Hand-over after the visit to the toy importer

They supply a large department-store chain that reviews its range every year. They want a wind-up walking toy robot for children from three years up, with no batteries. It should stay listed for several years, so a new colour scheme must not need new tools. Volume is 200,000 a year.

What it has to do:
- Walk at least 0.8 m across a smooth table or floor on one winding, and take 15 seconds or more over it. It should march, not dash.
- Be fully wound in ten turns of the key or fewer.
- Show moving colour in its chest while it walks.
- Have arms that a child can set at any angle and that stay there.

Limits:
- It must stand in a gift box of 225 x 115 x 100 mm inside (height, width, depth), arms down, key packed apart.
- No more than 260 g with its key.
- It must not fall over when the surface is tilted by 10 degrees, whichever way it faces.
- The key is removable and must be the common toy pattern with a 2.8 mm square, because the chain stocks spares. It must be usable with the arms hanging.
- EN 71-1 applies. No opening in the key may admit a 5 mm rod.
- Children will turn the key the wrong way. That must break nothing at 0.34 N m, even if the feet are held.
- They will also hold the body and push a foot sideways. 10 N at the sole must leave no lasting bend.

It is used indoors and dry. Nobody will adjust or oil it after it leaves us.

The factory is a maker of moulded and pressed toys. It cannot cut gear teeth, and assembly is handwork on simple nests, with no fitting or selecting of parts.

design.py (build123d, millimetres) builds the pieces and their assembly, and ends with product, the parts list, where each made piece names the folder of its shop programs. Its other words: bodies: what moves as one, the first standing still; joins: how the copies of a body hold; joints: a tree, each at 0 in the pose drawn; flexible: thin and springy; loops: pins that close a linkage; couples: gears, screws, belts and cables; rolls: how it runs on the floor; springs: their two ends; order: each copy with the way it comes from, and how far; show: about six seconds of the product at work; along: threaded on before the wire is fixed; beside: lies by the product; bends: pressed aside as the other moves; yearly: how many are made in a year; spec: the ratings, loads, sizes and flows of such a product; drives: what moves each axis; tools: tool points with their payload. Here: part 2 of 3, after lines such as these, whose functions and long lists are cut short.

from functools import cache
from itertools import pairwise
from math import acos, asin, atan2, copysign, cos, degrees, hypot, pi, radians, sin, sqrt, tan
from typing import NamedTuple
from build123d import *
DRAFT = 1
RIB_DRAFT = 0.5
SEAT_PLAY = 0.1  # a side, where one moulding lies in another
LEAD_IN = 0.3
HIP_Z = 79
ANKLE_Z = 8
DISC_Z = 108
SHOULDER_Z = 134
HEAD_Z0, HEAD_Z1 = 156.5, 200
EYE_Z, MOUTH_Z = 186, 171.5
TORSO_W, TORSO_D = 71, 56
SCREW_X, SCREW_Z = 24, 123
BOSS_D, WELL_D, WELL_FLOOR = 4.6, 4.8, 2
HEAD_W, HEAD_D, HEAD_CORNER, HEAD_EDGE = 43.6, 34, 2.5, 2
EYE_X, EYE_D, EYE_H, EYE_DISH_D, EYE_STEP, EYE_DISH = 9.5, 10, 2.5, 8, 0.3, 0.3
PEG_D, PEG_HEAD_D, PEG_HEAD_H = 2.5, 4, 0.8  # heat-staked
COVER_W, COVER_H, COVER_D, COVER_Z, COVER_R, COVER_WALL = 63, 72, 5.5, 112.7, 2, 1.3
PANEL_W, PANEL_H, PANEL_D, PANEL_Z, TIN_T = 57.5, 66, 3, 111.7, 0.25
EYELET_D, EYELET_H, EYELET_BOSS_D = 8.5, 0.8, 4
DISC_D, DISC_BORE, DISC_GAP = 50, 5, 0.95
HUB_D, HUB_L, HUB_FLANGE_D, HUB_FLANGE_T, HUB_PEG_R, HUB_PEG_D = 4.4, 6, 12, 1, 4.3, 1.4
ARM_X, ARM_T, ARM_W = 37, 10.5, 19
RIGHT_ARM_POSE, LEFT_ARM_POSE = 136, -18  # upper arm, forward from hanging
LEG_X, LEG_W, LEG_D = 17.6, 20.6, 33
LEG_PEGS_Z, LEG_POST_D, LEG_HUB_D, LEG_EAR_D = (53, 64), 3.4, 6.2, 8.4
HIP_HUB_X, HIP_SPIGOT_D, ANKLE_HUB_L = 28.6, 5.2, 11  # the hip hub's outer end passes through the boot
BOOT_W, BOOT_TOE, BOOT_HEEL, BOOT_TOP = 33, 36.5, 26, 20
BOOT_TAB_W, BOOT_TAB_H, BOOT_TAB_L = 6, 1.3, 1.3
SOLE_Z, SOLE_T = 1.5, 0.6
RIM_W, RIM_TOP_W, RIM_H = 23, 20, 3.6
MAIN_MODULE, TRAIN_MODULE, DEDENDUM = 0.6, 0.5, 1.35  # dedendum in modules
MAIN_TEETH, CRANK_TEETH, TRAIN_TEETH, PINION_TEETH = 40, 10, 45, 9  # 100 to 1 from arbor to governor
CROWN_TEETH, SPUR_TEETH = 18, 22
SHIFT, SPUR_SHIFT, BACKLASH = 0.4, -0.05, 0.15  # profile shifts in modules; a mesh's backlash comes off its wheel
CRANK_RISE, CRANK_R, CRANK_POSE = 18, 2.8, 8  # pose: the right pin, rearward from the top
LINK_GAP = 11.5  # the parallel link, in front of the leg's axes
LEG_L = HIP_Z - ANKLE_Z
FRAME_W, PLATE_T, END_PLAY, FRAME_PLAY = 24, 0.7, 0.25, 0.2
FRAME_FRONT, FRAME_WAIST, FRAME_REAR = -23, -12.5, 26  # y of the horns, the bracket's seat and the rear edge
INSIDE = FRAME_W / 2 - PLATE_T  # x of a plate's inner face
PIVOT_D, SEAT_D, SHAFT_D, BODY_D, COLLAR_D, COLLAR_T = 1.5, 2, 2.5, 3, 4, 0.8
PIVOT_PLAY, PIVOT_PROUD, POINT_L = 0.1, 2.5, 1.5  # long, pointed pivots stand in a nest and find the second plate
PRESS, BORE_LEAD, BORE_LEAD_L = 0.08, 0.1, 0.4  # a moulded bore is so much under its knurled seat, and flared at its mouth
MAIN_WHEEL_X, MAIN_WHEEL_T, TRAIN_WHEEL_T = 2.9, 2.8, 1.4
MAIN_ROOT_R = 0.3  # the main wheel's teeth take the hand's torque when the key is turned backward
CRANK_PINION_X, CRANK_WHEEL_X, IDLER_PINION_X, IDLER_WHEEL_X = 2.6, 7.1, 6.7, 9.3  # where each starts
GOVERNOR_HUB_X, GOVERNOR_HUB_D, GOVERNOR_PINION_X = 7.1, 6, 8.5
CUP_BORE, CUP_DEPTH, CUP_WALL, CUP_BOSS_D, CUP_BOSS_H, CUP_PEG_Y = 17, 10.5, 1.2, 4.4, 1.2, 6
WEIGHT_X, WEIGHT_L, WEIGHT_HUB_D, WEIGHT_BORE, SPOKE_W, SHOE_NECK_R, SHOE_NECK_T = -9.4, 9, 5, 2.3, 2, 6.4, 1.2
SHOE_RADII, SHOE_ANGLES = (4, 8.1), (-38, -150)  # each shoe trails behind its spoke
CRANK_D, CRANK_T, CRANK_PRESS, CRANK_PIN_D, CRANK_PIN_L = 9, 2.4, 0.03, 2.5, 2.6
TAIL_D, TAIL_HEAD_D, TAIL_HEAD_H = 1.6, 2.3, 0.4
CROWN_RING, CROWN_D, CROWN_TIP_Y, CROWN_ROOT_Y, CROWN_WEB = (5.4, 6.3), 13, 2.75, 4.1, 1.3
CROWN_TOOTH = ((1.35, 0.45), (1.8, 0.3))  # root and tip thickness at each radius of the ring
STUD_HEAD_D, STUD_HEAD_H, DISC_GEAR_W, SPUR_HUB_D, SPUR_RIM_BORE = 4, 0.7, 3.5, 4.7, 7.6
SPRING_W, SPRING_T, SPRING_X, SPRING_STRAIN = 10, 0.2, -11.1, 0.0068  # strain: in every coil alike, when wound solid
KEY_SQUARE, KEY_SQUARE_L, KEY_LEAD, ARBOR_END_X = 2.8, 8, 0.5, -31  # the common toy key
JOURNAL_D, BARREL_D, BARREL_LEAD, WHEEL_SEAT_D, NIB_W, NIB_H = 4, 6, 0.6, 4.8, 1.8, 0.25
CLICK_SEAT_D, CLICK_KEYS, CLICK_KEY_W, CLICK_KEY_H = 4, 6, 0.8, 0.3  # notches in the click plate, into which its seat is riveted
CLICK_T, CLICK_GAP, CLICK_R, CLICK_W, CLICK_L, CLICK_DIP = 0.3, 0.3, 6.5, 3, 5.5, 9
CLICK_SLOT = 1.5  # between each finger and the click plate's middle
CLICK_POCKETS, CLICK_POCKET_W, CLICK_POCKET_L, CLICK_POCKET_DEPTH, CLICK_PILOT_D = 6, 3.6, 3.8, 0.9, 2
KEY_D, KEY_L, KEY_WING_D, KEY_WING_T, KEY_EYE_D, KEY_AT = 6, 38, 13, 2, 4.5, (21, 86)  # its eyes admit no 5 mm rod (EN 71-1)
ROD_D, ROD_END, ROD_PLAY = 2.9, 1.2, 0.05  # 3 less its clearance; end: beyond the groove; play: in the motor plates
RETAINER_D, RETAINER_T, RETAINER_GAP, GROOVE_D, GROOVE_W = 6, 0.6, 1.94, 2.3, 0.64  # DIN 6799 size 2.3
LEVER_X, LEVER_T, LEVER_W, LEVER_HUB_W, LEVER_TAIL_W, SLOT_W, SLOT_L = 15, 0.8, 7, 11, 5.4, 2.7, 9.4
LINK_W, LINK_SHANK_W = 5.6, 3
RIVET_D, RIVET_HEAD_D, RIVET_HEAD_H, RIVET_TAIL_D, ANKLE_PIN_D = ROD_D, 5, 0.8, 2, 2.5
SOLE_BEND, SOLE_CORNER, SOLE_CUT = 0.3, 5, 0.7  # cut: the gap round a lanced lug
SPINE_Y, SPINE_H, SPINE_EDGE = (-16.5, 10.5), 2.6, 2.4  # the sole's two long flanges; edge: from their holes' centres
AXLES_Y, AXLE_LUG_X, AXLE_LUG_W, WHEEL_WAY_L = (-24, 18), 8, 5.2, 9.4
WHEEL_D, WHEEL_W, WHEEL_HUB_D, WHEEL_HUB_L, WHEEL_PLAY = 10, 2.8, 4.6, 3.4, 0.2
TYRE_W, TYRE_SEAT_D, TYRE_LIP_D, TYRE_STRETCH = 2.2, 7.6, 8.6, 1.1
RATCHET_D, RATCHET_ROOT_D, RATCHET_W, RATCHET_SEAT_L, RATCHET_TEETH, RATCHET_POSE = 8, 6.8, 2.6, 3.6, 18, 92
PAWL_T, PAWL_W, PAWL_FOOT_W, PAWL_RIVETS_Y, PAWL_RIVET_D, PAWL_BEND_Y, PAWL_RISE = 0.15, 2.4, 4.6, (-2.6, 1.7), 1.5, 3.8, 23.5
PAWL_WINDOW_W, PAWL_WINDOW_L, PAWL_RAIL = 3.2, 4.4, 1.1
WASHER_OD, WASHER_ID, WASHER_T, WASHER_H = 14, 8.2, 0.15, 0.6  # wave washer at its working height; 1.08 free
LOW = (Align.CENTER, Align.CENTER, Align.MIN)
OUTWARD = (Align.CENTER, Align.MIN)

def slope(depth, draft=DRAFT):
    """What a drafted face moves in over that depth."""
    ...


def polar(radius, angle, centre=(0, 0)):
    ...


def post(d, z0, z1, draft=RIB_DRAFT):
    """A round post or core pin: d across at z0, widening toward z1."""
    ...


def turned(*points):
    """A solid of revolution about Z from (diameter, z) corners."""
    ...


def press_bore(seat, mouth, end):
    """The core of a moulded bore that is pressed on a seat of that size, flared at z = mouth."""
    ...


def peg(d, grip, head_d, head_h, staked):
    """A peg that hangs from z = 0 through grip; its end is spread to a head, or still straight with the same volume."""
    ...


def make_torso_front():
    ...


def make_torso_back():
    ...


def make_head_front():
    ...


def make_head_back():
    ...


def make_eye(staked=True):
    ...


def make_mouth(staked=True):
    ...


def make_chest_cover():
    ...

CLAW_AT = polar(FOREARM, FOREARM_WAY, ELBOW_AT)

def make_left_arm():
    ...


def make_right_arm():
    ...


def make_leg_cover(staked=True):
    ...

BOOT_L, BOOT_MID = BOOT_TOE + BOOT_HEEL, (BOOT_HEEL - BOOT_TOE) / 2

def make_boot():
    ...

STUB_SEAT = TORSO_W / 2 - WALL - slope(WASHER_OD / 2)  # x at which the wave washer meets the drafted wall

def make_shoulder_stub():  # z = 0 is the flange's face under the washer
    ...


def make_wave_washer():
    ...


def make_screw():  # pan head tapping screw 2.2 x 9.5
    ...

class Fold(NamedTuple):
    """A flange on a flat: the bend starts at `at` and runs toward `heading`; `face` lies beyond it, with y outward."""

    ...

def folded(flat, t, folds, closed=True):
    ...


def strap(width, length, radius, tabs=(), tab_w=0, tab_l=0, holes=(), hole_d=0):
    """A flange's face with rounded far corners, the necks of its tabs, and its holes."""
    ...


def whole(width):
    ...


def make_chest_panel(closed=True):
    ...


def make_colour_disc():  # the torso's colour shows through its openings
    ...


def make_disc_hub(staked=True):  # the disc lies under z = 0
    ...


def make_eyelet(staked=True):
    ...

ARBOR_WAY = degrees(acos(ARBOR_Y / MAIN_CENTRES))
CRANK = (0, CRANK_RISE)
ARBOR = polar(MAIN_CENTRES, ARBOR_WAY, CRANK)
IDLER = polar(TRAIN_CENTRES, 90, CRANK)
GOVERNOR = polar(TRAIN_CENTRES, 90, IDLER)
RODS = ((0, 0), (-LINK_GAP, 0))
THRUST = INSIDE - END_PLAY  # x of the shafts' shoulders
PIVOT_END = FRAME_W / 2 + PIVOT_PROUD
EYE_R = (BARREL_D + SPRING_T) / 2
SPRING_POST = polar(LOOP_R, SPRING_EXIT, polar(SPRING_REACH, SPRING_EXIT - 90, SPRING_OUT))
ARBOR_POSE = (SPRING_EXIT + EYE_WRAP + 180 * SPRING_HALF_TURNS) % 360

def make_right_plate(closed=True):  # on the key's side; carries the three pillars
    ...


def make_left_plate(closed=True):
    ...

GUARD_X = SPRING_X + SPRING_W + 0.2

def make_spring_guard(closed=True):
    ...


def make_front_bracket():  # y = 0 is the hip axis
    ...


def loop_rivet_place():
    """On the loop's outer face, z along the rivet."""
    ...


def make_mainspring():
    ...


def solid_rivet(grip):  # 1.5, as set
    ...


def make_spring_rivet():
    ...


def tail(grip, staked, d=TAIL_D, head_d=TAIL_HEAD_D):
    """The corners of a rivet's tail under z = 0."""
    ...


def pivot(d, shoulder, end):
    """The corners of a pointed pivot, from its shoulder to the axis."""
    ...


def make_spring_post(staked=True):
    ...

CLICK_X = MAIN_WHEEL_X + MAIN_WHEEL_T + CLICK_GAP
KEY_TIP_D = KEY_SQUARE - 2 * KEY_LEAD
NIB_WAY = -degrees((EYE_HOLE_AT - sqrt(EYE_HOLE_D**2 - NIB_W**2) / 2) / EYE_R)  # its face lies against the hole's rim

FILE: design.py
def arbor_profile(staked):
    face = CLICK_X + CLICK_T
    end = face + TAIL_HEAD_H * (1 if staked else (WHEEL_SEAT_D**2 - BODY_D**2) / (CLICK_SEAT_D**2 - BODY_D**2))
    rivet = [(CLICK_SEAT_D, face), (WHEEL_SEAT_D, face), (WHEEL_SEAT_D, end)] if staked else [(CLICK_SEAT_D, end)]
    return [
        (0, ARBOR_END_X), (KEY_TIP_D, ARBOR_END_X), (JOURNAL_D, ARBOR_END_X + (JOURNAL_D - KEY_TIP_D) / 2), (JOURNAL_D, -THRUST),
        (BARREL_D - 2 * BARREL_LEAD, -THRUST), (BARREL_D, POINT_L - THRUST), (BARREL_D, MAIN_WHEEL_X), (WHEEL_SEAT_D, MAIN_WHEEL_X), (WHEEL_SEAT_D, CLICK_X),
        (CLICK_SEAT_D, CLICK_X), *rivet, (BODY_D, end), (BODY_D, THRUST), *pivot(SHAFT_D, THRUST, PIVOT_END),
    ]


def click_keys():
    with BuildSketch() as sketch, PolarLocations(CLICK_SEAT_D / 2, CLICK_KEYS):
        Rectangle(2 * CLICK_KEY_H, CLICK_KEY_W)
    return sketch.sketch


def nib():
    """Its undercut face winds the spring. Turned backward, or pushed in from the end, it slips under the eye on a ramp and finds the hole within a turn."""
    r, top = BARREL_D / 2, BARREL_D / 2 + NIB_H
    with BuildPart() as part:
        with BuildSketch(), Locations(Rot(0, 0, NIB_WAY)):
            Polygon((0, 0), polar(r - 0.1, -32), polar(top, -8), polar(top, 0), polar(r - 0.1, -1.5), align=None)
        extrude(amount=NIB_W / 2, both=True)
        add(turned((0, -NIB_W / 2), (2 * r - 0.1, -NIB_W / 2), (2 * top + 0.1, NIB_H + 0.1 - NIB_W / 2), (2 * top + 0.1, NIB_W / 2), (0, NIB_W / 2)), mode=Mode.INTERSECT)
    return part.part


def make_winding_arbor(staked=True):
    with BuildPart() as part:
        add(turned(*arbor_profile(staked)))
        with BuildSketch(Plane.XY.offset(ARBOR_END_X)):
            Circle(JOURNAL_D)
            Rectangle(KEY_SQUARE, KEY_SQUARE, mode=Mode.SUBTRACT)
        extrude(amount=KEY_SQUARE_L, mode=Mode.SUBTRACT)
        if staked:
            with BuildSketch(Plane.XY.offset(CLICK_X)):
                add(click_keys())
            extrude(amount=CLICK_T)
            with Locations((0, 0, SPRING_X + SPRING_W / 2)):
                add(nib())
    return part.part


def click_flat():
    side, reach, top = CLICK_R - CLICK_W / 2 - CLICK_SLOT, CLICK_R + CLICK_W / 2, CLICK_L + 2.5
    half = [(side, CLICK_L), (reach, CLICK_L), (reach, top), (-side, top)]
    with BuildSketch() as flat:
        Polygon(*half, *[(-x, -y) for x, y in half], align=None)
        fillet([v for v in flat.vertices() if abs(v.Y) > top - 0.1], 2)
        with Locations([(s * (side + CLICK_SLOT / 2), s * CLICK_L) for s in (1, -1)]):  # each slot ends in a full round at the finger's root
            Circle(CLICK_SLOT / 2, mode=Mode.SUBTRACT)
        Circle((CLICK_SEAT_D + 0.05) / 2, mode=Mode.SUBTRACT)
        add(click_keys(), mode=Mode.SUBTRACT)
        with PolarLocations(CLICK_L - 1, 2, 90):  # for the die's pilots
            Circle(CLICK_PILOT_D / 2, mode=Mode.SUBTRACT)
    bend = 4 * CLICK_T
    length = (CLICK_L - (bend + CLICK_T) * sin(radians(CLICK_DIP))) / cos(radians(CLICK_DIP))
    return flat.sketch, CLICK_T, [Fold((s * CLICK_R, s * CLICK_L), -90 * s, -CLICK_DIP, bend, whole(CLICK_W), strap(CLICK_W, length, 0.3)) for s in (1, -1)]


def make_click_plate():
    return folded(*click_flat())


@cache
def gear(module, teeth, shift, thinner=0, root_r=0):
    """Involute teeth at 20 degrees, the first along +x."""
    pitch = module * teeth / 2
    base, root, tip = pitch * cos(radians(20)), pitch + module * (shift - DEDENDUM), pitch + module * (shift + 1)
    thickness = module * (pi / 2 + 2 * shift * tan(radians(20))) - thinner

    def involute(r):
        angle = acos(min(base / r, 1))
        return tan(angle) - angle

    def half(r):
        return degrees(thickness / (2 * pitch) + involute(pitch) - involute(r))

    low = max(base, root)
    radii = (low, low + 0.4 * (tip - low), tip)
    with BuildSketch() as tooth:
        with BuildLine():
            for s in (1, -1):
                ThreePointArc(*[polar(r, s * half(r)) for r in radii])
                Line(polar(root - module, s * half(low)), polar(low, s * half(low)))
            for r, a in ((tip, half(tip)), (root - module, half(low))):
                ThreePointArc(polar(r, -a), (r, 0), polar(r, a))
        make_face()
    with BuildSketch() as sketch:
        Circle(root)
        with PolarLocations(0, teeth):
            add(tooth.sketch)
        if root_r:
            fillet([v for v in sketch.vertices() if hypot(v.X, v.Y) < root + 0.01], root_r)
    return sketch.sketch


def make_main_wheel():  # the click's pockets are blind, so that its fingers can't dive through
    with BuildPart() as part:
        extrude(gear(MAIN_MODULE, MAIN_TEETH, -SHIFT, BACKLASH, MAIN_ROOT_R), amount=MAIN_WHEEL_T, dir=(0, 0, 1))
        Cylinder((WHEEL_SEAT_D + PIVOT_PLAY) / 2, MAIN_WHEEL_T, align=LOW, mode=Mode.SUBTRACT)
        with BuildSketch(Plane.XY.offset(MAIN_WHEEL_T)), PolarLocations(CLICK_R, CLICK_POCKETS):
            RectangleRounded(CLICK_POCKET_W, CLICK_POCKET_L, 0.3, align=OUTWARD)
        extrude(amount=-CLICK_POCKET_DEPTH, mode=Mode.SUBTRACT)
    return part.part


def cluster(module, teeth, width, seat):
    """A pinion under z = 0, moulded in one with the train wheel above it."""
    with BuildPart() as part:
        extrude(gear(module, teeth, SHIFT), amount=width, dir=(0, 0, -1))
        extrude(gear(TRAIN_MODULE, TRAIN_TEETH, -SHIFT, BACKLASH), amount=TRAIN_WHEEL_T, dir=(0, 0, 1))
        add(press_bore(seat, -width, TRAIN_WHEEL_T), mode=Mode.SUBTRACT)
    return part.part


def make_crank_pinion():  # it also drives the crown wheel
    return cluster(MAIN_MODULE, CRANK_TEETH, CRANK_WHEEL_X - CRANK_PINION_X, BODY_D)


def make_idler_pinion():
    return cluster(TRAIN_MODULE, PINION_TEETH, IDLER_WHEEL_X - IDLER_PINION_X, SEAT_D)


def make_governor_pinion():  # its hub lies under z = 0
    hub, width = GOVERNOR_HUB_X - GOVERNOR_PINION_X, IDLER_WHEEL_X + TRAIN_WHEEL_T - GOVERNOR_PINION_X
    with BuildPart() as part:
        extrude(gear(TRAIN_MODULE, PINION_TEETH, SHIFT), amount=width, dir=(0, 0, 1))
        add(post(GOVERNOR_HUB_D, 0, hub))
        add(press_bore(SEAT_D, hub, width), mode=Mode.SUBTRACT)
    return part.part


def collar(shaft, d, end):
    """The corners of a collar that ends at that z."""
    return [(shaft, end - COLLAR_T), (d, end - COLLAR_T), (d, end), (shaft, end)]


TRAIN_SHAFT = [*pivot(PIVOT_D, -THRUST, -PIVOT_END)[::-1], (SEAT_D, -THRUST), *collar(SEAT_D, BODY_D, IDLER_PINION_X), (SEAT_D, THRUST), *pivot(PIVOT_D, THRUST, PIVOT_END)]


def make_train_shaft():
    return turned(*TRAIN_SHAFT)


GOVERNOR_SHAFT = [
    *pivot(PIVOT_D, CUP_WALL - THRUST, -PIVOT_END)[::-1], (SHAFT_D, CUP_WALL - THRUST), *collar(SHAFT_D, COLLAR_D, WEIGHT_X + WEIGHT_L + COLLAR_T),
    (SHAFT_D, GOVERNOR_HUB_X), (SEAT_D, GOVERNOR_HUB_X), (SEAT_D, THRUST), *pivot(PIVOT_D, THRUST, PIVOT_END),
]


def make_governor_shaft():
    return turned(*GOVERNOR_SHAFT)


def ring_sector(radii, angles):
    with BuildSketch() as sketch:
        with BuildLine():
            for r in radii:
                ThreePointArc(polar(r, angles[0]), polar(r, sum(angles) / 2), polar(r, angles[1]))
            for a in angles:
                Line(*[polar(r, a) for r in radii])
        make_face()
    return sketch.sketch


def make_governor_weight():
    """A balanced rubber fly. At rest its two shoes stand clear of the cup; with speed they swing out on their necks and brake."""
    neck = (SHOE_NECK_R - SHOE_NECK_T / 2, SHOE_NECK_R + SHOE_NECK_T / 2)
    with BuildPart() as part:
        with BuildSketch() as flat:
            Circle(neck[1])
            Rectangle(CUP_BORE, SPOKE_W, mode=Mode.INTERSECT)
            Circle(WEIGHT_HUB_D / 2)
            with PolarLocations(0, 2):
                add(ring_sector(neck, (0, SHOE_ANGLES[0])))
                add(ring_sector(SHOE_RADII, SHOE_ANGLES))
            fillet(flat.vertices(), 0.4)
            Circle(WEIGHT_BORE / 2, mode=Mode.SUBTRACT)
        extrude(amount=WEIGHT_L, dir=(0, 0, 1))
    return part.part


CUP_H = CUP_DEPTH + CUP_WALL


def make_governor_cup(staked=True):  # the brake drum, its mouth at z = 0; its boss is the shaft's bearing
    with BuildPart() as part:
        add(post(CUP_BORE + 2 * CUP_WALL, CUP_H, 0))
        add(post(CUP_BORE, CUP_DEPTH, 0), mode=Mode.SUBTRACT)
        with Locations((0, 0, CUP_H)):
            Cylinder(CUP_BOSS_D / 2, CUP_BOSS_H, align=LOW)
        chamfer(part.edges().sort_by(Axis.Z)[-1], LEAD_IN)
        Cylinder(PIVOT_D / 2 + SEAT_PLAY, CUP_H + CUP_BOSS_H, align=LOW, mode=Mode.SUBTRACT)
        with Locations(Pos(0, 0, CUP_H) * Rot(180, 0, 0)), GridLocations(2 * CUP_PEG_Y, 0, 2, 1):
            add(peg(PEG_D, PLATE_T, PEG_HEAD_D, PEG_HEAD_H, staked))
    return part.part


CRANK_X = FRAME_W / 2 + END_PLAY  # the crank discs, outside the plates, locate the shaft
CRANK_END = [(BODY_D, CRANK_X), (SHAFT_D, CRANK_X), (SHAFT_D, CRANK_X + CRANK_T - LEAD_IN), (SHAFT_D - 2 * LEAD_IN, CRANK_X + CRANK_T), (0, CRANK_X + CRANK_T)]
CRANKSHAFT = [*[(d, -z) for d, z in CRANK_END[::-1]], *collar(BODY_D, COLLAR_D, CRANK_PINION_X), *CRANK_END]


def make_crankshaft():
    return turned(*CRANKSHAFT)


def make_crank_disc():  # cast in one with its pin
    with BuildPart() as part:
        with BuildSketch():
            Circle(CRANK_D / 2)
        extrude(amount=CRANK_T, taper=2 * DRAFT)
        with Locations((0, CRANK_R)):
            add(post(CRANK_PIN_D, CRANK_T + CRANK_PIN_L, CRANK_T))
        chamfer(part.edges().sort_by(Axis.Z)[-1], LEAD_IN)
        Cylinder((SHAFT_D - CRANK_PRESS) / 2, CRANK_T, align=LOW, mode=Mode.SUBTRACT)
    return part.part


GEAR_Y = FRAME_WAIST + SEAT_PLAY  # front faces of the two spur gears
CROWN_L = -GEAR_Y - CROWN_ROOT_Y


def spur_recess(deep):
    return turned((SPUR_HUB_D, 0), (SPUR_RIM_BORE, 0), (SPUR_RIM_BORE - 2 * slope(deep), deep), (SPUR_HUB_D + 2 * slope(deep), deep))


def make_crown_wheel():  # spur teeth from z = 0, then the web, then the crown
    with BuildPart() as part:
        with BuildSketch(), Locations(Rot(0, 0, 90)):
            add(gear(TRAIN_MODULE, SPUR_TEETH, SPUR_SHIFT, BACKLASH / 3))
        extrude(amount=CROWN_L - CROWN_WEB, dir=(0, 0, 1))
        with Locations((0, 0, CROWN_L - CROWN_WEB)):
            Cylinder(CROWN_D / 2, CROWN_WEB, align=LOW)
        with BuildPart(mode=Mode.PRIVATE) as tooth:
            for radius, (root, tip) in zip(CROWN_RING, CROWN_TOOTH):
                with BuildSketch(Plane.YZ.offset(radius)):
                    Polygon((-root / 2, 0), (root / 2, 0), (tip / 2, CROWN_ROOT_Y - CROWN_TIP_Y), (-tip / 2, CROWN_ROOT_Y - CROWN_TIP_Y), align=None)
            loft(ruled=True)
        with Locations((0, 0, CROWN_L)), PolarLocations(0, CROWN_TEETH, 180 / CROWN_TEETH):
            add(tooth.part)
        add(spur_recess(CROWN_L - CROWN_WEB), mode=Mode.SUBTRACT)
        Cylinder((SHAFT_D + PIVOT_PLAY) / 2, CROWN_L, align=LOW, mode=Mode.SUBTRACT)
    return part.part


def stud_profile(staked):
    under = CROWN_L + 2 * SEAT_PLAY
    return [(0, under + STUD_HEAD_H), (STUD_HEAD_D - 0.4, under + STUD_HEAD_H), (STUD_HEAD_D, under + STUD_HEAD_H - 0.2), (STUD_HEAD_D, under), (SHAFT_D, under), (SHAFT_D, 0), *tail(PLATE_T, staked)]


def make_crown_stud(staked=True):
    return turned(*stud_profile(staked))


def make_disc_gear():
    with BuildPart() as part:
        extrude(gear(TRAIN_MODULE, SPUR_TEETH, SPUR_SHIFT, BACKLASH / 3), amount=DISC_GEAR_W, dir=(0, 0, 1))
        add(spur_recess(DISC_GEAR_W - CROWN_WEB), mode=Mode.SUBTRACT)
        add(press_bore(SEAT_D, 0, DISC_GEAR_W), mode=Mode.SUBTRACT)
    return part.part


def stepped_shaft(z0, z1, *body):
    """Two chamfered seats, and between them the corners of a thicker body, whose shoulders stop what is pressed on."""
    tip = SEAT_D - 2 * LEAD_IN
    return [(0, z0), (tip, z0), (SEAT_D, z0 + LEAD_IN), (SEAT_D, body[0][1]), *body, (SEAT_D, body[-1][1]), (SEAT_D, z1 - LEAD_IN), (tip, z1), (0, z1)]


PANEL_Y = -TORSO_D / 2 - PANEL_D  # the panel's face
DISC_Y = PANEL_Y + TIN_T + DISC_GAP + TIN_T  # the disc's back
SPINDLE = stepped_shaft(PANEL_Y - EYELET_H + LEAD_IN, GEAR_Y + DISC_GEAR_W + LEAD_IN, (SHAFT_D, DISC_Y + HUB_L), *collar(SHAFT_D, COLLAR_D, FRAME_WAIST - PLATE_T - END_PLAY), (SHAFT_D, GEAR_Y))


def make_disc_spindle():  # z is the robot's y
    return turned(*SPINDLE)


def make_key():  # it lies in its parting plane, the socket's mouth at the origin
    half, bow = KEY_WING_T / 2, KEY_L - KEY_WING_D / 2
    lean = 2 * slope(half, 4 * DRAFT)
    with BuildPart() as part:
        with Locations((0, bow)), GridLocations(KEY_WING_D - 1, 0, 2, 1):
            add(turned((KEY_EYE_D, 0), (KEY_EYE_D + lean, half), (KEY_WING_D - lean, half), (KEY_WING_D, 0), (KEY_WING_D - lean, -half), (KEY_EYE_D + lean, -half)))
        with Locations(Rot(-90, 0, 0)):
            add(turned((0, 0), (KEY_D - 0.6, 0), (KEY_D, 0.3), (KEY_D, bow - 3), (KEY_D / 2, bow + 5), (0, bow + 5)))
        add(key_socket(), mode=Mode.SUBTRACT)
    return part.part


def key_socket():  # takes the arbor's 2.8 square; its mouth is countersunk
    mouth = KEY_SQUARE + 0.5
    with BuildPart() as part:
        with BuildSketch(Plane.ZX):
            RectangleRounded(mouth, mouth, 0.5)
        extrude(amount=KEY_SQUARE_L - 1, taper=DRAFT)
        fillet(part.faces().sort_by(Axis.Y)[-1].edges(), 0.3)
        with Locations(Rot(-90, 0, 0)):
            Cone(mouth / 2 + KEY_LEAD + 0.2, KEY_SQUARE / 2, 2 * KEY_LEAD, align=LOW)
    return part.part




def taper(w0, w1, length):
    """An arm from a round end at the origin to another at y = length."""
    lean = degrees(asin((w0 - w1) / 2 / length))
    with BuildSketch() as sketch:
        Polygon(polar(w0 / 2, lean), polar(w1 / 2, lean, (0, length)), polar(w1 / 2, 180 - lean, (0, length)), polar(w0 / 2, 180 - lean), align=None)
        for w, y in ((w0, 0), (w1, length)):
            with Locations((0, y)):
                Circle(w / 2)
    return sketch.sketch


def make_leg_lever():  # the slotted arm that the crank works; it takes no side load
    with BuildPart() as part:
        with BuildSketch():
            add(taper(LEVER_HUB_W, LEVER_W, CRANK_RISE + (SLOT_L - SLOT_W) / 2))
            add(taper(LEVER_HUB_W, LEVER_TAIL_W, HIP_Z - min(LEG_PEGS_Z)), rotation=180)
            with Locations(CRANK):
                SlotOverall(SLOT_L, SLOT_W, rotation=90, mode=Mode.SUBTRACT)
            Circle((HIP_SPIGOT_D + 0.05) / 2, mode=Mode.SUBTRACT)
            with Locations([(0, z - HIP_Z) for z in LEG_PEGS_Z]):
                Circle((PEG_D + SEAT_PLAY) / 2, mode=Mode.SUBTRACT)
        extrude(amount=LEVER_T, dir=(0, 0, 1))
    return part.part


def make_leg_link():
    with BuildPart() as part:
        with BuildSketch() as flat:
            with Locations((0, -LEG_L)):
                Rectangle(LINK_SHANK_W, LEG_L, align=OUTWARD)
            with Locations((0, 0), (0, -LEG_L)):
                Circle(LINK_W / 2)
            fillet(flat.vertices().filter_by(lambda v: abs(abs(v.X) - LINK_SHANK_W / 2) < 0.01), 3)
            with Locations((0, 0), (0, -LEG_L)):
                Circle((ROD_D + PIVOT_PLAY) / 2, mode=Mode.SUBTRACT)
        extrude(amount=LEVER_T)
    return part.part


LINK_X = FRAME_W / 2 + SEAT_PLAY
GROOVES_X = (HIP_HUB_X + SEAT_PLAY, LINK_X + LEVER_T + SEAT_PLAY)  # hip rod, link rod
HIP_ROD_L, LINK_ROD_L = TORSO_W - LEAD_IN, 2 * (GROOVES_X[1] + GROOVE_W + ROD_END)


def rod(length, groove):
    """Chamfered wire, with a groove for a retainer near each end."""
    with BuildPart() as part:
        Cylinder(ROD_D / 2, length)
        chamfer(part.edges().filter_by(GeomType.CIRCLE), LEAD_IN)
        with Locations((0, 0, groove), (0, 0, -groove - GROOVE_W)):
            add(turned((GROOVE_D, 0), (ROD_D, 0), (ROD_D, GROOVE_W), (GROOVE_D, GROOVE_W)), mode=Mode.SUBTRACT)
    return part.part


def make_hip_rod():
    return rod(HIP_ROD_L, GROOVES_X[0])


def make_link_rod():
    return rod(LINK_ROD_L, GROOVES_X[1])


def make_retainer():  # E-ring, open toward +x
    with BuildPart() as part:
        with BuildSketch():
            Circle(RETAINER_D / 2)
            Circle(GROOVE_D / 2, mode=Mode.SUBTRACT)
            Rectangle(RETAINER_D, RETAINER_GAP, align=(Align.MIN, Align.CENTER), mode=Mode.SUBTRACT)
        extrude(amount=RETAINER_T)
    return part.part


WHEEL_X = AXLE_LUG_X + WHEEL_PLAY
AXLE = stepped_shaft(-WHEEL_X - WHEEL_HUB_L, WHEEL_X + WHEEL_HUB_L, (SHAFT_D, -WHEEL_X), (SHAFT_D, WHEEL_X))


def make_axle():  # alike at both ends
    return turned(*AXLE)


def shoulder_rivet(d, under, head_d, staked):
    """The corners of a rivet whose tail is set in a flange of the sole, under z = 0."""
    return [(0, under + RIVET_HEAD_H), (head_d - 0.6, under + RIVET_HEAD_H), (head_d, under + RIVET_HEAD_H - 0.3), (head_d, under), (d, under), (d, 0), *tail(SOLE_T, staked, RIVET_TAIL_D, RIVET_D)]


SPINE_X = ANKLE_HUB_L / 2 + SEAT_PLAY  # the inner faces of the sole's long flanges


def rivet_profile(staked):  # holds the link on the inner flange
    return shoulder_rivet(RIVET_D, LEVER_T + 2 * SEAT_PLAY, RIVET_HEAD_D, staked)


def ankle_pin_profile(staked):  # runs through both flanges and the leg's hub
    return shoulder_rivet(ANKLE_PIN_D, 2 * SPINE_X + SOLE_T, COLLAR_D, staked)


def make_ankle_rivet(staked=True):
    return turned(*rivet_profile(staked))


def make_ankle_pin(staked=True):
    return turned(*ankle_pin_profile(staked))


def spine_face(side, height, pin_d=0, grow=0):
    """A long flange of the sole with its ear for ankle pin and link; grown, the window that it leaves."""
    with BuildSketch() as face:
        for (y0, y1), top in ((SPINE_Y, SPINE_H), ((-LINK_GAP - SPINE_EDGE, SPINE_EDGE), height + SPINE_EDGE)):
            with Locations((-side * (y0 + y1) / 2, 0)):
                Rectangle(y1 - y0 + 2 * grow, top + grow, align=OUTWARD)
        fillet([v for v in face.vertices() if v.Y > 0.1], 0.8)
        for y, d in ((0, pin_d), (-LINK_GAP, RIVET_TAIL_D)) if pin_d else ():
            with Locations((-side * y, height)):
                Circle((d + 0.05) / 2, mode=Mode.SUBTRACT)
    return face.sketch


def sole_flat():
    """The sole's underside is z = 0, the ankle stands over the origin; its flanges and lugs are lanced and bent up."""
    bend = SOLE_BEND + SOLE_T
    ankle, axle = ANKLE_Z - SOLE_Z - bend, WHEEL_D / 2 - SOLE_Z - bend
    axle_lug = strap(AXLE_LUG_W, axle + AXLE_LUG_W / 2, 2, holes=((0, axle),), hole_d=SHAFT_D + 0.2)
    lugs = [Fold((s * (AXLE_LUG_X - bend), y), 90 - 90 * s, 90, SOLE_BEND, whole(AXLE_LUG_W), axle_lug) for s in (1, -1) for y in AXLES_Y]
    spines = [Fold((s * (SPINE_X - SOLE_BEND), 0), 90 - 90 * s, 90, SOLE_BEND, (tuple(sorted(-s * y for y in SPINE_Y)),), spine_face(s, ankle, d)) for s, d in ((1, ANKLE_PIN_D), (-1, RIVET_TAIL_D))]
    wheel_way = 2 * (WHEEL_PLAY + WHEEL_HUB_L)  # a wheel drops in beyond the axle's end and is pressed on
    with BuildSketch() as flat:
        with Locations((0, BOOT_MID)):
            RectangleRounded(BOOT_W, BOOT_L, SOLE_CORNER)
        for lug, width, length in [(lug, WHEEL_WAY_L, wheel_way) for lug in lugs] + [(spine, SPINE_Y[1] - SPINE_Y[0] + 2 * SOLE_CUT, 1) for spine in spines]:
            (a, b), = lug.spans
            with Locations(Location(lug.at, lug.heading - 90)), Locations(((a + b) / 2, -SOLE_T)):
                RectangleRounded(width, SOLE_T + bend + length, 0.3, align=OUTWARD, mode=Mode.SUBTRACT)
                Rectangle(b - a, SOLE_T, align=OUTWARD)
        for s, spine in zip((1, -1), spines):
            with Locations(Location(spine.at, spine.heading - 90)), Locations((0, bend)):
                add(spine_face(s, ankle, grow=SOLE_CUT), mode=Mode.SUBTRACT)
        with Locations((0, AXLES_Y[1])):  # room for the ratchet
            RectangleRounded(RATCHET_W + 1, RATCHET_ROOT_D, 0.4, mode=Mode.SUBTRACT)
        with Locations([(0, y) for y in PAWL_RIVETS_Y]):
            Circle(PAWL_RIVET_D / 2 + 0.05, mode=Mode.SUBTRACT)
    slot = BOOT_TAB_W / 2 + 2 * SEAT_PLAY
    with BuildSketch() as rim:
        Polygon((-RIM_W / 2, 0), (RIM_W / 2, 0), (RIM_TOP_W / 2, RIM_H - bend), (-RIM_TOP_W / 2, RIM_H - bend), align=None)
        fillet(rim.vertices().group_by(Axis.Y)[-1], 1)
        Rectangle(2 * slot, BOOT_TAB_H + 0.05 - SOLE_BEND, align=OUTWARD, mode=Mode.SUBTRACT)
    rims = [Fold((0, y), heading, 90, SOLE_BEND, ((-RIM_W / 2, -slot), (slot, RIM_W / 2)), rim.sketch, loose=30) for y, heading in ((-BOOT_TOE, -90), (BOOT_HEEL, 90))]
    return flat.sketch, SOLE_T, spines + lugs + rims


def make_sole(closed=True):
    return folded(*sole_flat(), closed)


def wheel(*corners):
    with BuildPart() as part:
        add(turned((0, 0), *corners, (0, WHEEL_HUB_L)))
        add(press_bore(SEAT_D, 0, WHEEL_HUB_L), mode=Mode.SUBTRACT)
    return part.part


def make_toe_wheel():
    rim, web = WHEEL_D - 2, 1.2
    return wheel((WHEEL_D, 0), (WHEEL_D, WHEEL_W), (rim, WHEEL_W), (rim - 0.1, web), (WHEEL_HUB_D + 0.1, web), (WHEEL_HUB_D, WHEEL_HUB_L))


TYRE_Z = (WHEEL_HUB_L - TYRE_W) / 2


def make_heel_wheel():  # the tyre lies in a groove between flange and lip
    flange, lip = WHEEL_D - 1, TYRE_Z + TYRE_W
    return wheel((flange, 0), (flange, TYRE_Z), (TYRE_SEAT_D, TYRE_Z), (TYRE_SEAT_D, lip), (TYRE_LIP_D, lip), (TYRE_LIP_D, WHEEL_HUB_L - LEAD_IN), (TYRE_LIP_D - 2 * LEAD_IN, WHEEL_HUB_L))


def make_tyre():
    bore = TYRE_SEAT_D / TYRE_STRETCH
    return turned((bore, 0), (WHEEL_D, 0), (WHEEL_D, TYRE_W), (bore, TYRE_W))


RATCHET_END = AXLE_LUG_X - SOLE_T - WHEEL_PLAY

def make_ratchet():  # its hubs reach from lug to lug, which centre it while the axle is pressed in
    step, seat, free = 360 / RATCHET_TEETH, RATCHET_SEAT_L / 2, SHAFT_D + 0.2
    with BuildPart() as part:
        with BuildSketch():
            Polygon(*[polar(d / 2, k * step + a) for k in range(RATCHET_TEETH) for d, a in ((RATCHET_ROOT_D, 0), (RATCHET_D, 0), (RATCHET_D, step / 6))], align=None)
        extrude(amount=RATCHET_W / 2, both=True)
        for s in (1, -1):
            add(post(WHEEL_HUB_D, s * RATCHET_END, 0))
        half = [(SHAFT_D - PRESS, seat), (free, seat + BORE_LEAD_L), (free + 2 * slope(RATCHET_END - seat, RIB_DRAFT), RATCHET_END), (0, RATCHET_END)]
        add(turned(*half, *[(d, -z) for d, z in half[::-1]]), mode=Mode.SUBTRACT)
    return part.part


def pawl_flat():
    """A stirrup that reaches over the ratchet and holds a tooth in tension; its bar is drawn into the ratchet by its preload."""
    heel, bend, rise = PAWL_RIVETS_Y[0] - PAWL_FOOT_W / 2, 4 * PAWL_T, radians(PAWL_RISE)
    tooth_y = AXLES_Y[1] + polar(RATCHET_ROOT_D / 2, RATCHET_POSE)[0] + PAWL_T
    reach = (tooth_y - PAWL_BEND_Y - (bend + PAWL_T) * sin(rise)) / cos(rise)
    with BuildSketch() as foot:
        with Locations((0, heel)):
            Rectangle(PAWL_FOOT_W, PAWL_BEND_Y - 0.5 - heel, align=OUTWARD)
            Rectangle(PAWL_W, PAWL_BEND_Y - heel, align=OUTWARD)
        fillet(foot.vertices().filter_by(lambda v: v.Y < PAWL_BEND_Y - 0.1), 0.3)
        with Locations([(0, y) for y in PAWL_RIVETS_Y]):
            Circle(PAWL_RIVET_D / 2 + 0.05, mode=Mode.SUBTRACT)
    with BuildSketch() as stirrup:
        Rectangle(PAWL_W, reach, align=OUTWARD)
        with Locations((0, reach - PAWL_WINDOW_L / 2)):
            RectangleRounded(PAWL_WINDOW_W + 2 * PAWL_RAIL, PAWL_WINDOW_L + 2 * PAWL_RAIL, 0.8)
            RectangleRounded(PAWL_WINDOW_W, PAWL_WINDOW_L, 0.2, mode=Mode.SUBTRACT)
    return foot.sketch, PAWL_T, [Fold((0, PAWL_BEND_Y), 90, PAWL_RISE, bend, whole(PAWL_W), stirrup.sketch)]


def make_pawl():
    return folded(*pawl_flat())


def make_pawl_rivet():
    return solid_rivet(SOLE_T + PAWL_T)


# ---------------------------------------------------------------- places
# Sides are the robot's own: its left (+1) lies toward +x. Copy 1 of a pair is the left one.

SIDES = (1, -1)
FACING = Plane.XZ.location  # z toward the front
BACKING = Plane((0, 0, 0), (-1, 0, 0), (0, 1, 0)).location  # z toward the back
OUT = {1: Plane.YZ.location, -1: Plane((0, 0, 0), (0, -1, 0), (-1, 0, 0)).location}  # z toward that side


def on_shaft(at, x, turn=0, way=1):
    """On the shaft at (y, height above the hips), turned about +x, with the piece's z toward that side."""
    return Pos(x, at[0], HIP_Z + at[1]) * Rot(turn, 0, 0) * OUT[way]


def meshed(pose, way, wheel_teeth, teeth):
    """The turn of a pinion that lies that way from a wheel in that pose."""
    return way + 180 + 180 / teeth - (pose - way) * wheel_teeth / teeth


CRANK_PINION_POSE = meshed(ARBOR_POSE, ARBOR_WAY + 180, MAIN_TEETH, CRANK_TEETH)
IDLER_POSE = meshed(CRANK_PINION_POSE, 90, TRAIN_TEETH, PINION_TEETH)
GOVERNOR_POSE = meshed(IDLER_POSE, 90, TRAIN_TEETH, PINION_TEETH)
CROWN_POSE = CRANK_PINION_POSE * CRANK_TEETH / CROWN_TEETH
CRANK_TURN = {-1: -CRANK_POSE, 1: 180 - CRANK_POSE}
CRANK_PIN = {s: polar(CRANK_R, 90 + CRANK_TURN[s], CRANK) for s in SIDES}
SWING = {s: -degrees(atan2(*CRANK_PIN[s])) for s in SIDES}  # each leg about +x
ANKLE = {s: polar(LEG_L, SWING[s] - 90) for s in SIDES}
STRIDE = degrees(asin(CRANK_R / CRANK_RISE))
ARM_POSE = {1: LEFT_ARM_POSE, -1: RIGHT_ARM_POSE}
KEY_TILT = degrees(asin((KEY_D - KEY_WING_T) / 2 / (KEY_WING_D - 0.5)))


def on_foot(side, x=0, y=0, z=0):
    """A point of a foot, z from the floor."""
    return side * LEG_X + x, ANKLE[side][0] + y, ANKLE[side][1] + LEG_L + z


def on_axle(side, y, x, way=1):
    return Pos(on_foot(side, x, y, WHEEL_D / 2)) * OUT[way]


if __name__ == "__main__":
    eye, stub, washer, screw = make_eye(), make_shoulder_stub(), make_wave_washer(), make_screw()
    crank_disc, lever, link, leg_cover, retainer = make_crank_disc(), make_leg_lever(), make_leg_link(), make_leg_cover(), make_retainer()
    sole, boot, rivet, ankle_pin, axle, pawl, pawl_rivet = make_sole(), make_boot(), make_ankle_rivet(), make_ankle_pin(), make_axle(), make_pawl(), make_pawl_rivet()
    toe_wheel, heel_wheel, tyre, ratchet = make_toe_wheel(), make_heel_wheel(), make_tyre(), make_ratchet()
    shoulder = (0, SHOULDER_Z - HIP_Z)
    assembly = Compound(children=[
        Pos(0, 0, HIP_Z) * FACING * make_torso_front(),  # Torso front-1
        Pos(0, 0, HIP_Z) * BACKING * make_torso_back(),  # Torso back-1
        *[Pos(s * SCREW_X, WELL_FLOOR, SCREW_Z) * BACKING * screw for s in SIDES],  # Body screw
        Pos(0, 0, HEAD_Z0) * FACING * make_head_front(),  # Head front-1
        Pos(0, 0, HEAD_Z0) * BACKING * make_head_back(),  # Head back-1
        *[Pos(s * EYE_X, -HEAD_D / 2, EYE_Z) * FACING * eye for s in SIDES],  # Eye
        Pos(0, -HEAD_D / 2, MOUTH_Z) * FACING * make_mouth(),  # Mouth-1
        Pos(0, -TORSO_D / 2, COVER_Z) * FACING * make_chest_cover(),  # Chest cover-1
        Pos(0, PANEL_Y + TIN_T, PANEL_Z) * FACING * make_chest_panel(),  # Chest panel-1
        Pos(0, PANEL_Y, DISC_Z) * FACING * make_eyelet(),  # Eyelet-1
        Pos(0, DISC_Y, DISC_Z) * FACING * make_colour_disc(),  # Colour disc-1
        Pos(0, DISC_Y, DISC_Z) * BACKING * make_disc_hub(),  # Disc hub-1
        on_shaft(shoulder, ARM_X, -LEFT_ARM_POSE) * make_left_arm(),  # Left arm-1
        on_shaft(shoulder, -ARM_X, -RIGHT_ARM_POSE, -1) * make_right_arm(),  # Right arm-1
        *[on_shaft(shoulder, s * (STUB_SEAT - WASHER_H), 0, s) * stub for s in SIDES],  # Shoulder stub
        *[on_shaft(shoulder, s * (STUB_SEAT - WASHER_H), 0, s) * washer for s in SIDES],  # Wave washer
        on_shaft((0, 0), -FRAME_W / 2) * make_right_plate(),  # Right plate-1
        on_shaft((0, 0), INSIDE) * make_left_plate(),  # Left plate-1
        on_shaft(ARBOR, GUARD_X) * make_spring_guard(),  # Spring guard-1
        on_shaft(ARBOR, SPRING_X, ARBOR_POSE) * make_mainspring(),  # Mainspring-1
        on_shaft(ARBOR, SPRING_X, ARBOR_POSE) * loop_rivet_place() * make_spring_rivet(),  # Spring rivet-1
        on_shaft(SPRING_POST, -INSIDE) * make_spring_post(),  # Spring post-1
        on_shaft(ARBOR, 0, ARBOR_POSE) * make_winding_arbor(),  # Winding arbor-1
        on_shaft(ARBOR, MAIN_WHEEL_X, ARBOR_POSE) * make_main_wheel(),  # Main wheel-1
        on_shaft(ARBOR, CLICK_X, ARBOR_POSE) * make_click_plate(),  # Click plate-1
        on_shaft(CRANK, 0, -CRANK_POSE) * make_crankshaft(),  # Crankshaft-1
        on_shaft(CRANK, CRANK_WHEEL_X, CRANK_PINION_POSE) * make_crank_pinion(),  # Crank pinion-1
        *[on_shaft(CRANK, s * CRANK_X, CRANK_TURN[s], s) * crank_disc for s in SIDES],  # Crank disc
        on_shaft(IDLER, 0) * make_train_shaft(),  # Train shaft-1
        on_shaft(IDLER, IDLER_WHEEL_X, IDLER_POSE) * make_idler_pinion(),  # Idler pinion-1
        on_shaft(GOVERNOR, 0) * make_governor_shaft(),  # Governor shaft-1
        on_shaft(GOVERNOR, GOVERNOR_PINION_X, GOVERNOR_POSE) * make_governor_pinion(),  # Governor pinion-1
        on_shaft(GOVERNOR, WEIGHT_X) * make_governor_weight(),  # Governor weight-1
        on_shaft(GOVERNOR, CUP_H - INSIDE, 0, -1) * make_governor_cup(),  # Governor cup-1
        Pos(0, FRAME_WAIST, HIP_Z) * FACING * make_front_bracket(),  # Front bracket-1
        Pos(0, FRAME_WAIST, HIP_Z + CRANK_RISE) * BACKING * make_crown_stud(),  # Crown stud-1
        Pos(0, GEAR_Y, HIP_Z + CRANK_RISE) * BACKING * Rot(0, 0, CROWN_POSE) * make_crown_wheel(),  # Crown wheel-1
        Pos(0, GEAR_Y, DISC_Z) * BACKING * Rot(0, 0, 270 + 180 / SPUR_TEETH - CROWN_POSE) * make_disc_gear(),  # Disc gear-1
        Pos(0, 0, DISC_Z) * BACKING * make_disc_spindle(),  # Disc spindle-1
        on_shaft(RODS[0], 0) * make_hip_rod(),  # Hip rod-1
        on_shaft(RODS[1], 0) * make_link_rod(),  # Link rod-1
        *[on_shaft(at, s * x, 45 - 90 * s, s) * retainer for s in SIDES for at, x in zip(RODS, GROOVES_X)],  # Retainer
        *[on_shaft(RODS[0], s * LEVER_X, SWING[s], s) * lever for s in SIDES],  # Leg lever
        *[on_shaft(RODS[1], s * LINK_X, SWING[s], s) * link for s in SIDES],  # Leg link
        *[on_shaft(RODS[0], s * LEG_X, SWING[s], s) * leg_cover for s in SIDES],  # Leg cover
        *[Pos(on_foot(s, z=SOLE_Z)) * sole for s in SIDES],  # Sole
        *[Pos(on_foot(s, z=SOLE_Z + SOLE_T)) * boot for s in SIDES],  # Boot
        *[Pos(on_foot(s, -s * SPINE_X, -LINK_GAP, ANKLE_Z)) * OUT[s] * rivet for s in SIDES],  # Ankle rivet
        *[Pos(on_foot(s, -SPINE_X, 0, ANKLE_Z)) * OUT[1] * ankle_pin for s in SIDES],  # Ankle pin
        *[on_axle(s, y, 0) * axle for s in SIDES for y in AXLES_Y],  # Axle
        *[on_axle(s, AXLES_Y[0], w * WHEEL_X, w) * toe_wheel for s in SIDES for w in SIDES],  # Toe wheel
        *[on_axle(s, AXLES_Y[1], w * WHEEL_X, w) * heel_wheel for s in SIDES for w in SIDES],  # Heel wheel
        *[on_axle(s, AXLES_Y[1], w * (WHEEL_X + TYRE_Z), w) * tyre for s in SIDES for w in SIDES],  # Tyre
        *[on_axle(s, AXLES_Y[1], 0) * Rot(0, 0, RATCHET_POSE) * ratchet for s in SIDES],  # Ratchet
        *[Pos(on_foot(s, z=SOLE_Z + SOLE_T)) * pawl for s in SIDES],  # Pawl
        *[Pos(on_foot(s, 0, y, SOLE_Z + SOLE_T + PAWL_T)) * pawl_rivet for s in SIDES for y in PAWL_RIVETS_Y],  # Pawl rivet
        Pos(*KEY_AT, KEY_D / 2) * Rot(0, 0, 180) * Rot(0, KEY_TILT, 0) * make_key(),  # Key-1
    ])


# ---------------------------------------------------------------- product

RED, WHITE, STEEL, POM = "#b8143a plastic", "#ece4d2 plastic", "steel DC01", "acetal (POM)"
HEADED = "cold-heading steel C10C"
X, Y = [1, 0, 0], [0, 1, 0]
FROM_LEFT, FROM_RIGHT, FROM_FRONT, FROM_BACK, FROM_ABOVE = [1, 0, 0], [-1, 0, 0], [0, -1, 0], [0, 1, 0], [0, 0, 1]
LIMBS = ((1, "left", 1), (2, "right", -1))  # copy number, name, side


def made(name, material, finish, **more):
    return {name: {"folder": name.lower().replace(" ", "_"), "material": material, "finish": finish, **more}}


def point(at, x=0):
    return [x, at[0], HIP_Z + at[1]]


def hinge(name, on, moves, at, axis=X, **more):
    return {"name": name, "type": "hinge", "on": on, "moves": moves, "at": list(at), "axis": axis, **more}


def put(copies, way=None, travel=30):
    return {"put": copies.split(", "), **({"from": way, "travel": travel} if way else {})}


def group(name, *steps):
    return {"group": name, "steps": list(steps)}


def leg_bodies(n, name, side):
    a, b = 2 * n - 1, 2 * n
    return {
        f"{name} leg": [f"Leg lever-{n}", f"Leg cover-{n}"],
        f"{name} link": [f"Leg link-{n}"],
        f"{name} foot": [f"Sole-{n}", f"Boot-{n}", f"Pawl-{n}", f"Ankle rivet-{n}", f"Ankle pin-{n}", f"Pawl rivet-{a}", f"Pawl rivet-{b}"],
        f"{name} toe axle": [f"Axle-{a}", f"Toe wheel-{a}", f"Toe wheel-{b}"],
        f"{name} heel axle": [f"Axle-{b}", f"Heel wheel-{a}", f"Heel wheel-{b}", f"Tyre-{a}", f"Tyre-{b}", f"Ratchet-{n}"],
        f"{name} arm": [f"{name.title()} arm-1", f"Shoulder stub-{n}"],
    }


def side_joins(n, name, side):
    joins = [[f"Eye-{n}", "Head front-1", "stake"], [f"Shoulder stub-{n}", f"{name.title()} arm-1", "glue"], ["Crankshaft-1", f"Crank disc-{n}", "press"]]
    joins += [[f"Leg cover-{n}", f"Leg lever-{n}", "stake"], [f"Ankle rivet-{n}", f"Sole-{n}", "stake"], [f"Ankle pin-{n}", f"Sole-{n}", "stake"], [f"Ratchet-{n}", f"Axle-{2 * n}", "press"]]
    joins += [[f"Sole-{n}", f"Boot-{n}", "stake"]]  # the rims are folded up over the boot's tabs
    for k in (2 * n - 1, 2 * n):
        joins += [[f"Pawl rivet-{k}", f"Sole-{n}", "stake"], [f"Pawl rivet-{k}", f"Pawl-{n}", "stake"]]
        joins += [[f"Toe wheel-{k}", f"Axle-{2 * n - 1}", "press"], [f"Heel wheel-{k}", f"Axle-{2 * n}", "press"]]
        joins += [[f"Tyre-{k}", f"Heel wheel-{k}", "press"]]  # stretched on
    return joins


def side_joints(n, name, side):
    return [
        hinge(f"{name} hip", "frame", f"{name} leg", point(RODS[0], side * LEG_X), range=[-STRIDE - SWING[side], STRIDE - SWING[side]]),  # the crank's throw ends it
        hinge(f"{name} link", "frame", f"{name} link", point(RODS[1], side * (LINK_X + LEVER_T / 2))),
        hinge(f"{name} ankle", f"{name} leg", f"{name} foot", on_foot(side, z=ANKLE_Z)),
        hinge(f"{name} toe axle", f"{name} foot", f"{name} toe axle", on_foot(side, 0, AXLES_Y[0], WHEEL_D / 2)),
        hinge(f"{name} heel axle", f"{name} foot", f"{name} heel axle", on_foot(side, 0, AXLES_Y[1], WHEEL_D / 2)),  # its pawl lets it roll forward only
        hinge(f"{name} shoulder", "frame", f"{name} arm", (side * TORSO_W / 2, 0, SHOULDER_Z), holds_by=[f"Wave washer-{n}", f"Shoulder stub-{n}"]),
    ]


def side_loops(n, name, side):
    return [
        {"between": [f"{name} leg", "crank"], "type": "slot", "at": point(CRANK_PIN[side], side * (LEVER_X + LEVER_T / 2)), "axis": X, "along": [0, *polar(1, 90 + SWING[side])]},
        {"between": [f"{name} link", f"{name} foot"], "at": list(on_foot(side, side * (LINK_X + LEVER_T / 2 - LEG_X), -LINK_GAP, ANKLE_Z)), "axis": X},
    ]


def leg_steps(n, name, side):
    a, b, out = 2 * n - 1, 2 * n, [side, 0, 0]
    return [
        *[group(f"heel wheel {k}", put(f"Heel wheel-{k}"), put(f"Tyre-{k}", way, 10)) for k, way in ((a, FROM_LEFT), (b, FROM_RIGHT))],
        group(f"{name} shin", put(f"Leg cover-{n}"), put(f"Leg lever-{n}", [-side, 0, 0])),
        group(
            f"{name} leg",
            put(f"Sole-{n}"), put(f"Ratchet-{n}", FROM_ABOVE), put(f"Axle-{a}, Axle-{b}", FROM_LEFT, 40),
            *[{"put": [f"{wheel}{k}"], "path": [[way * (WHEEL_HUB_L + SEAT_PLAY), 0, 0], [0, 0, 20]]} for wheel in ("Toe wheel-", "@heel wheel ") for k, way in zip((a, b), SIDES)],
            put(f"Pawl-{n}", FROM_ABOVE), put(f"Pawl rivet-{a}, Pawl rivet-{b}", FROM_ABOVE),
            put(f"Leg link-{n}", FROM_ABOVE), put(f"Ankle rivet-{n}", out, SPINE_X),
            put(f"@{name} shin", [0, *polar(1, 90 + SWING[side])], 90), put(f"Ankle pin-{n}", FROM_LEFT),
            put(f"Boot-{n}", FROM_ABOVE, 110),
        ),
        put(f"@{name} leg", out, 50), put(f"Retainer-{a}, Retainer-{b}", [0, -1, 1]),
    ]


def arm_steps(n, name, side):
    inward = [-side, 0, 0]
    return [
        group(f"{name} stub", put(f"Shoulder stub-{n}"), put(f"Wave washer-{n}", [side, 0, 0])),
        group(f"{name} arm", put(f"{name.title()} arm-1"), put(f"@{name} stub", inward)),
        put(f"@{name} arm", FROM_BACK, 90),
    ]


def claw(side):
    y, z = polar(hypot(*CLAW_AT), degrees(atan2(CLAW_AT[1], CLAW_AT[0])) - ARM_POSE[side], (0, SHOULDER_Z))
    return [side * (ARM_X + ARM_T / 2), y, z]


def for_sides(listing):
    return [item for limb in LIMBS for item in listing(*limb)]


SPRING_LOOP = point(SPRING_POST, SPRING_X + SPRING_W / 2)
SPRING_EYE = point(polar(EYE_R, ARBOR_POSE + NIB_WAY, ARBOR), SPRING_X + SPRING_W / 2)
SPRING_TORQUE = 206 * SPRING_STRAIN * SPRING_W * SPRING_T**2 / 6  # N m, wound solid
STEP = 4 * LEG_L * CRANK_R / CRANK_RISE  # walked in one turn of the crank

product = {
    "name": "Clockwork walking robot",
    "yearly": 200000,
    "pieces": {
        **made("Torso front", "HIPS", RED), **made("Torso back", "HIPS", RED), **made("Head front", "HIPS", RED), **made("Head back", "HIPS", RED),
        **made("Left arm", "ABS", RED), **made("Right arm", "ABS", RED), **made("Shoulder stub", "ABS", RED), **made("Leg cover", "ABS", RED, set=True),
        **made("Eye", "PS", "#f0b818 plastic", set=True), **made("Mouth", "PS", WHITE, set=True), **made("Boot", "HIPS", WHITE), **made("Chest cover", "PS", "clear"),
        **made("Chest panel", STEEL, "#d9c79c paint", set=True), **made("Colour disc", STEEL, "#e0b01c paint"),
        **made("Eyelet", HEADED, "blackened steel", set=True), **made("Disc hub", POM, "white plastic", set=True),
        **made("Right plate", STEEL, "zinc steel", set=True), **made("Left plate", STEEL, "zinc steel", set=True),
        **made("Spring guard", STEEL, "zinc steel", set=True), **made("Front bracket", STEEL, "zinc steel"),
        **made("Mainspring", "spring steel", "blackened steel", flexible=True), **made("Click plate", "spring steel", "blackened steel", flexible=True),
        **made("Winding arbor", HEADED, "blackened steel", set=True), **made("Spring post", HEADED, "zinc steel", set=True), **made("Main wheel", POM, "white plastic"),
        **made("Crank pinion", "PA6", "white plastic"), **made("Idler pinion", POM, "white plastic"), **made("Governor pinion", "PA6", "white plastic"),  # acetal and nylon mesh in turn
        **made("Crankshaft", HEADED, "bright steel"), **made("Train shaft", HEADED, "bright steel"), **made("Governor shaft", HEADED, "bright steel"), **made("Disc spindle", HEADED, "blackened steel"),
        **made("Crank disc", "zinc", "grey zinc"), **made("Governor weight", "rubber NR", "black rubber"), **made("Governor cup", POM, "white plastic", set=True),
        **made("Crown wheel", POM, "white plastic"), **made("Crown stud", HEADED, "zinc steel", set=True), **made("Disc gear", "PA6", "white plastic"),
        **made("Hip rod", HEADED, "zinc steel"), **made("Link rod", HEADED, "zinc steel"),
        **made("Leg lever", STEEL, "zinc steel"), **made("Leg link", STEEL, "zinc steel"), **made("Ankle rivet", HEADED, "zinc steel", set=True), **made("Ankle pin", HEADED, "zinc steel", set=True),
        **made("Sole", STEEL, "#2b2b30 paint", set=True), **made("Axle", HEADED, "bright steel"), **made("Pawl", "spring steel", "blackened steel", flexible=True),
        **made("Toe wheel", POM, "black plastic"), **made("Heel wheel", POM, "black plastic"), **made("Tyre", "rubber NR", "black rubber"), **made("Ratchet", POM, "white plastic"),
        **made("Key", "zinc", "nickel"),
        "Body screw": {"bought": "TAPPING 2.2x9.5"},
        "Pawl rivet": {"bought": "RIVET 1.5x0.75"},
        "Spring rivet": {"bought": "RIVET 1.5x0.42"},
        "Wave washer": {"bought": "wave spring washer 8 x 14 x 0.15, for 8 mm shaft, 25 N", "material": "spring steel", "finish": "bright steel", "grams": 0.119, "flexible": True},
        "Retainer": {"bought": "DIN6799 2.3"},
    },
    "bodies": {
        "frame": ["Torso front-1"],
        "main wheel": ["Main wheel-1"],
        "arbor": ["Winding arbor-1", "Click plate-1"],
        "crank": ["Crankshaft-1", "Crank pinion-1", "Crank disc-1", "Crank disc-2"],
        "idler": ["Train shaft-1", "Idler pinion-1"],
        "governor": ["Governor shaft-1", "Governor pinion-1", "Governor weight-1"],
        "crown": ["Crown wheel-1"],
        "disc": ["Disc spindle-1", "Disc gear-1", "Disc hub-1", "Colour disc-1"],
        **leg_bodies(*LIMBS[0]), **leg_bodies(*LIMBS[1]),
    },
    "joins": [
        ["Head front-1", "Head back-1", "glue"], ["Mouth-1", "Head front-1", "stake"], ["Chest cover-1", "Torso front-1", "glue"], ["Eyelet-1", "Chest panel-1", "stake"],
        ["Disc hub-1", "Colour disc-1", "stake"], ["Disc hub-1", "Disc spindle-1", "press"], ["Disc gear-1", "Disc spindle-1", "press"],
        ["Chest panel-1", "Torso front-1", "stake"], ["Right plate-1", "Left plate-1", "stake"], ["Spring guard-1", "Right plate-1", "stake"],  # tabs bent over
        ["Right plate-1", "Front bracket-1", "stake"], ["Left plate-1", "Front bracket-1", "stake"],  # tabs bent over
        ["Crown stud-1", "Front bracket-1", "stake"], ["Winding arbor-1", "Click plate-1", "stake"], ["Governor cup-1", "Right plate-1", "stake"],
        ["Spring post-1", "Right plate-1", "stake"], ["Spring rivet-1", "Mainspring-1", "stake"],
        ["Crank pinion-1", "Crankshaft-1", "press"], ["Idler pinion-1", "Train shaft-1", "press"],
        ["Governor pinion-1", "Governor shaft-1", "press"], ["Governor weight-1", "Governor shaft-1", "press"],
        *for_sides(side_joins),
    ],
    "joints": [
        hinge("run", "frame", "main wheel", point(ARBOR, MAIN_WHEEL_X + MAIN_WHEEL_T / 2)),  # turns backward until the spring is slack
        hinge("wind", "main wheel", "arbor", point(ARBOR, MAIN_WHEEL_X + MAIN_WHEEL_T / 2)),  # the click lets it turn forward only, until the spring is solid
        hinge("crank", "frame", "crank", point(CRANK)),
        hinge("idler", "frame", "idler", point(IDLER)),
        hinge("governor", "frame", "governor", point(GOVERNOR)),
        hinge("crown", "frame", "crown", (0, GEAR_Y + CROWN_L / 2, HIP_Z + CRANK_RISE), Y),
        hinge("chest disc", "frame", "disc", (0, FRAME_WAIST, DISC_Z), Y),
        *for_sides(side_joints),
    ],
    "loops": for_sides(side_loops),
    "couples": [
        {"follows": "crank", "drive": "run", "ratio": -MAIN_TEETH / CRANK_TEETH, "between": ["Crank pinion-1", "Main wheel-1"]},
        {"follows": "idler", "drive": "crank", "ratio": -TRAIN_TEETH / PINION_TEETH, "between": ["Idler pinion-1", "Crank pinion-1"]},
        {"follows": "governor", "drive": "idler", "ratio": -TRAIN_TEETH / PINION_TEETH, "between": ["Governor pinion-1", "Idler pinion-1"]},
        {"follows": "crown", "drive": "crank", "ratio": CRANK_TEETH / CROWN_TEETH, "between": ["Crown wheel-1", "Crank pinion-1"]},
        {"follows": "chest disc", "drive": "crown", "ratio": -1, "between": ["Disc gear-1", "Crown wheel-1"]},
    ],
    # Supply: the hand-wound spring alone. There is no controller, and there are no cables, boards, sensors or stop button.
    # The spring drives the main wheel through arbor and click, and the governor sets the speed
    "drives": [{"joint": "run", "by": ["Mainspring-1", "Main wheel-1"], "rated": SPRING_TORQUE / 2, "peak": SPRING_TORQUE, "speed": 85}],
    "springs": [{"copy": "Mainspring-1", "from": ["frame", SPRING_LOOP], "to": ["arbor", SPRING_EYE]}],
    "bends": [["Click plate-1", "Main wheel-1"], ["Pawl-1", "Ratchet-1"], ["Pawl-2", "Ratchet-2"]],
    "rolls": {"along": [0, -1, 0], "wheels": [[f"{name} {end} axle", f"{wheel}-{2 * n}"] for n, name, _ in LIMBS for end, wheel in (("toe", "Toe wheel"), ("heel", "Tyre"))]},
    "beside": ["Key-1"],  # to wind, it goes through the right side, behind the arm
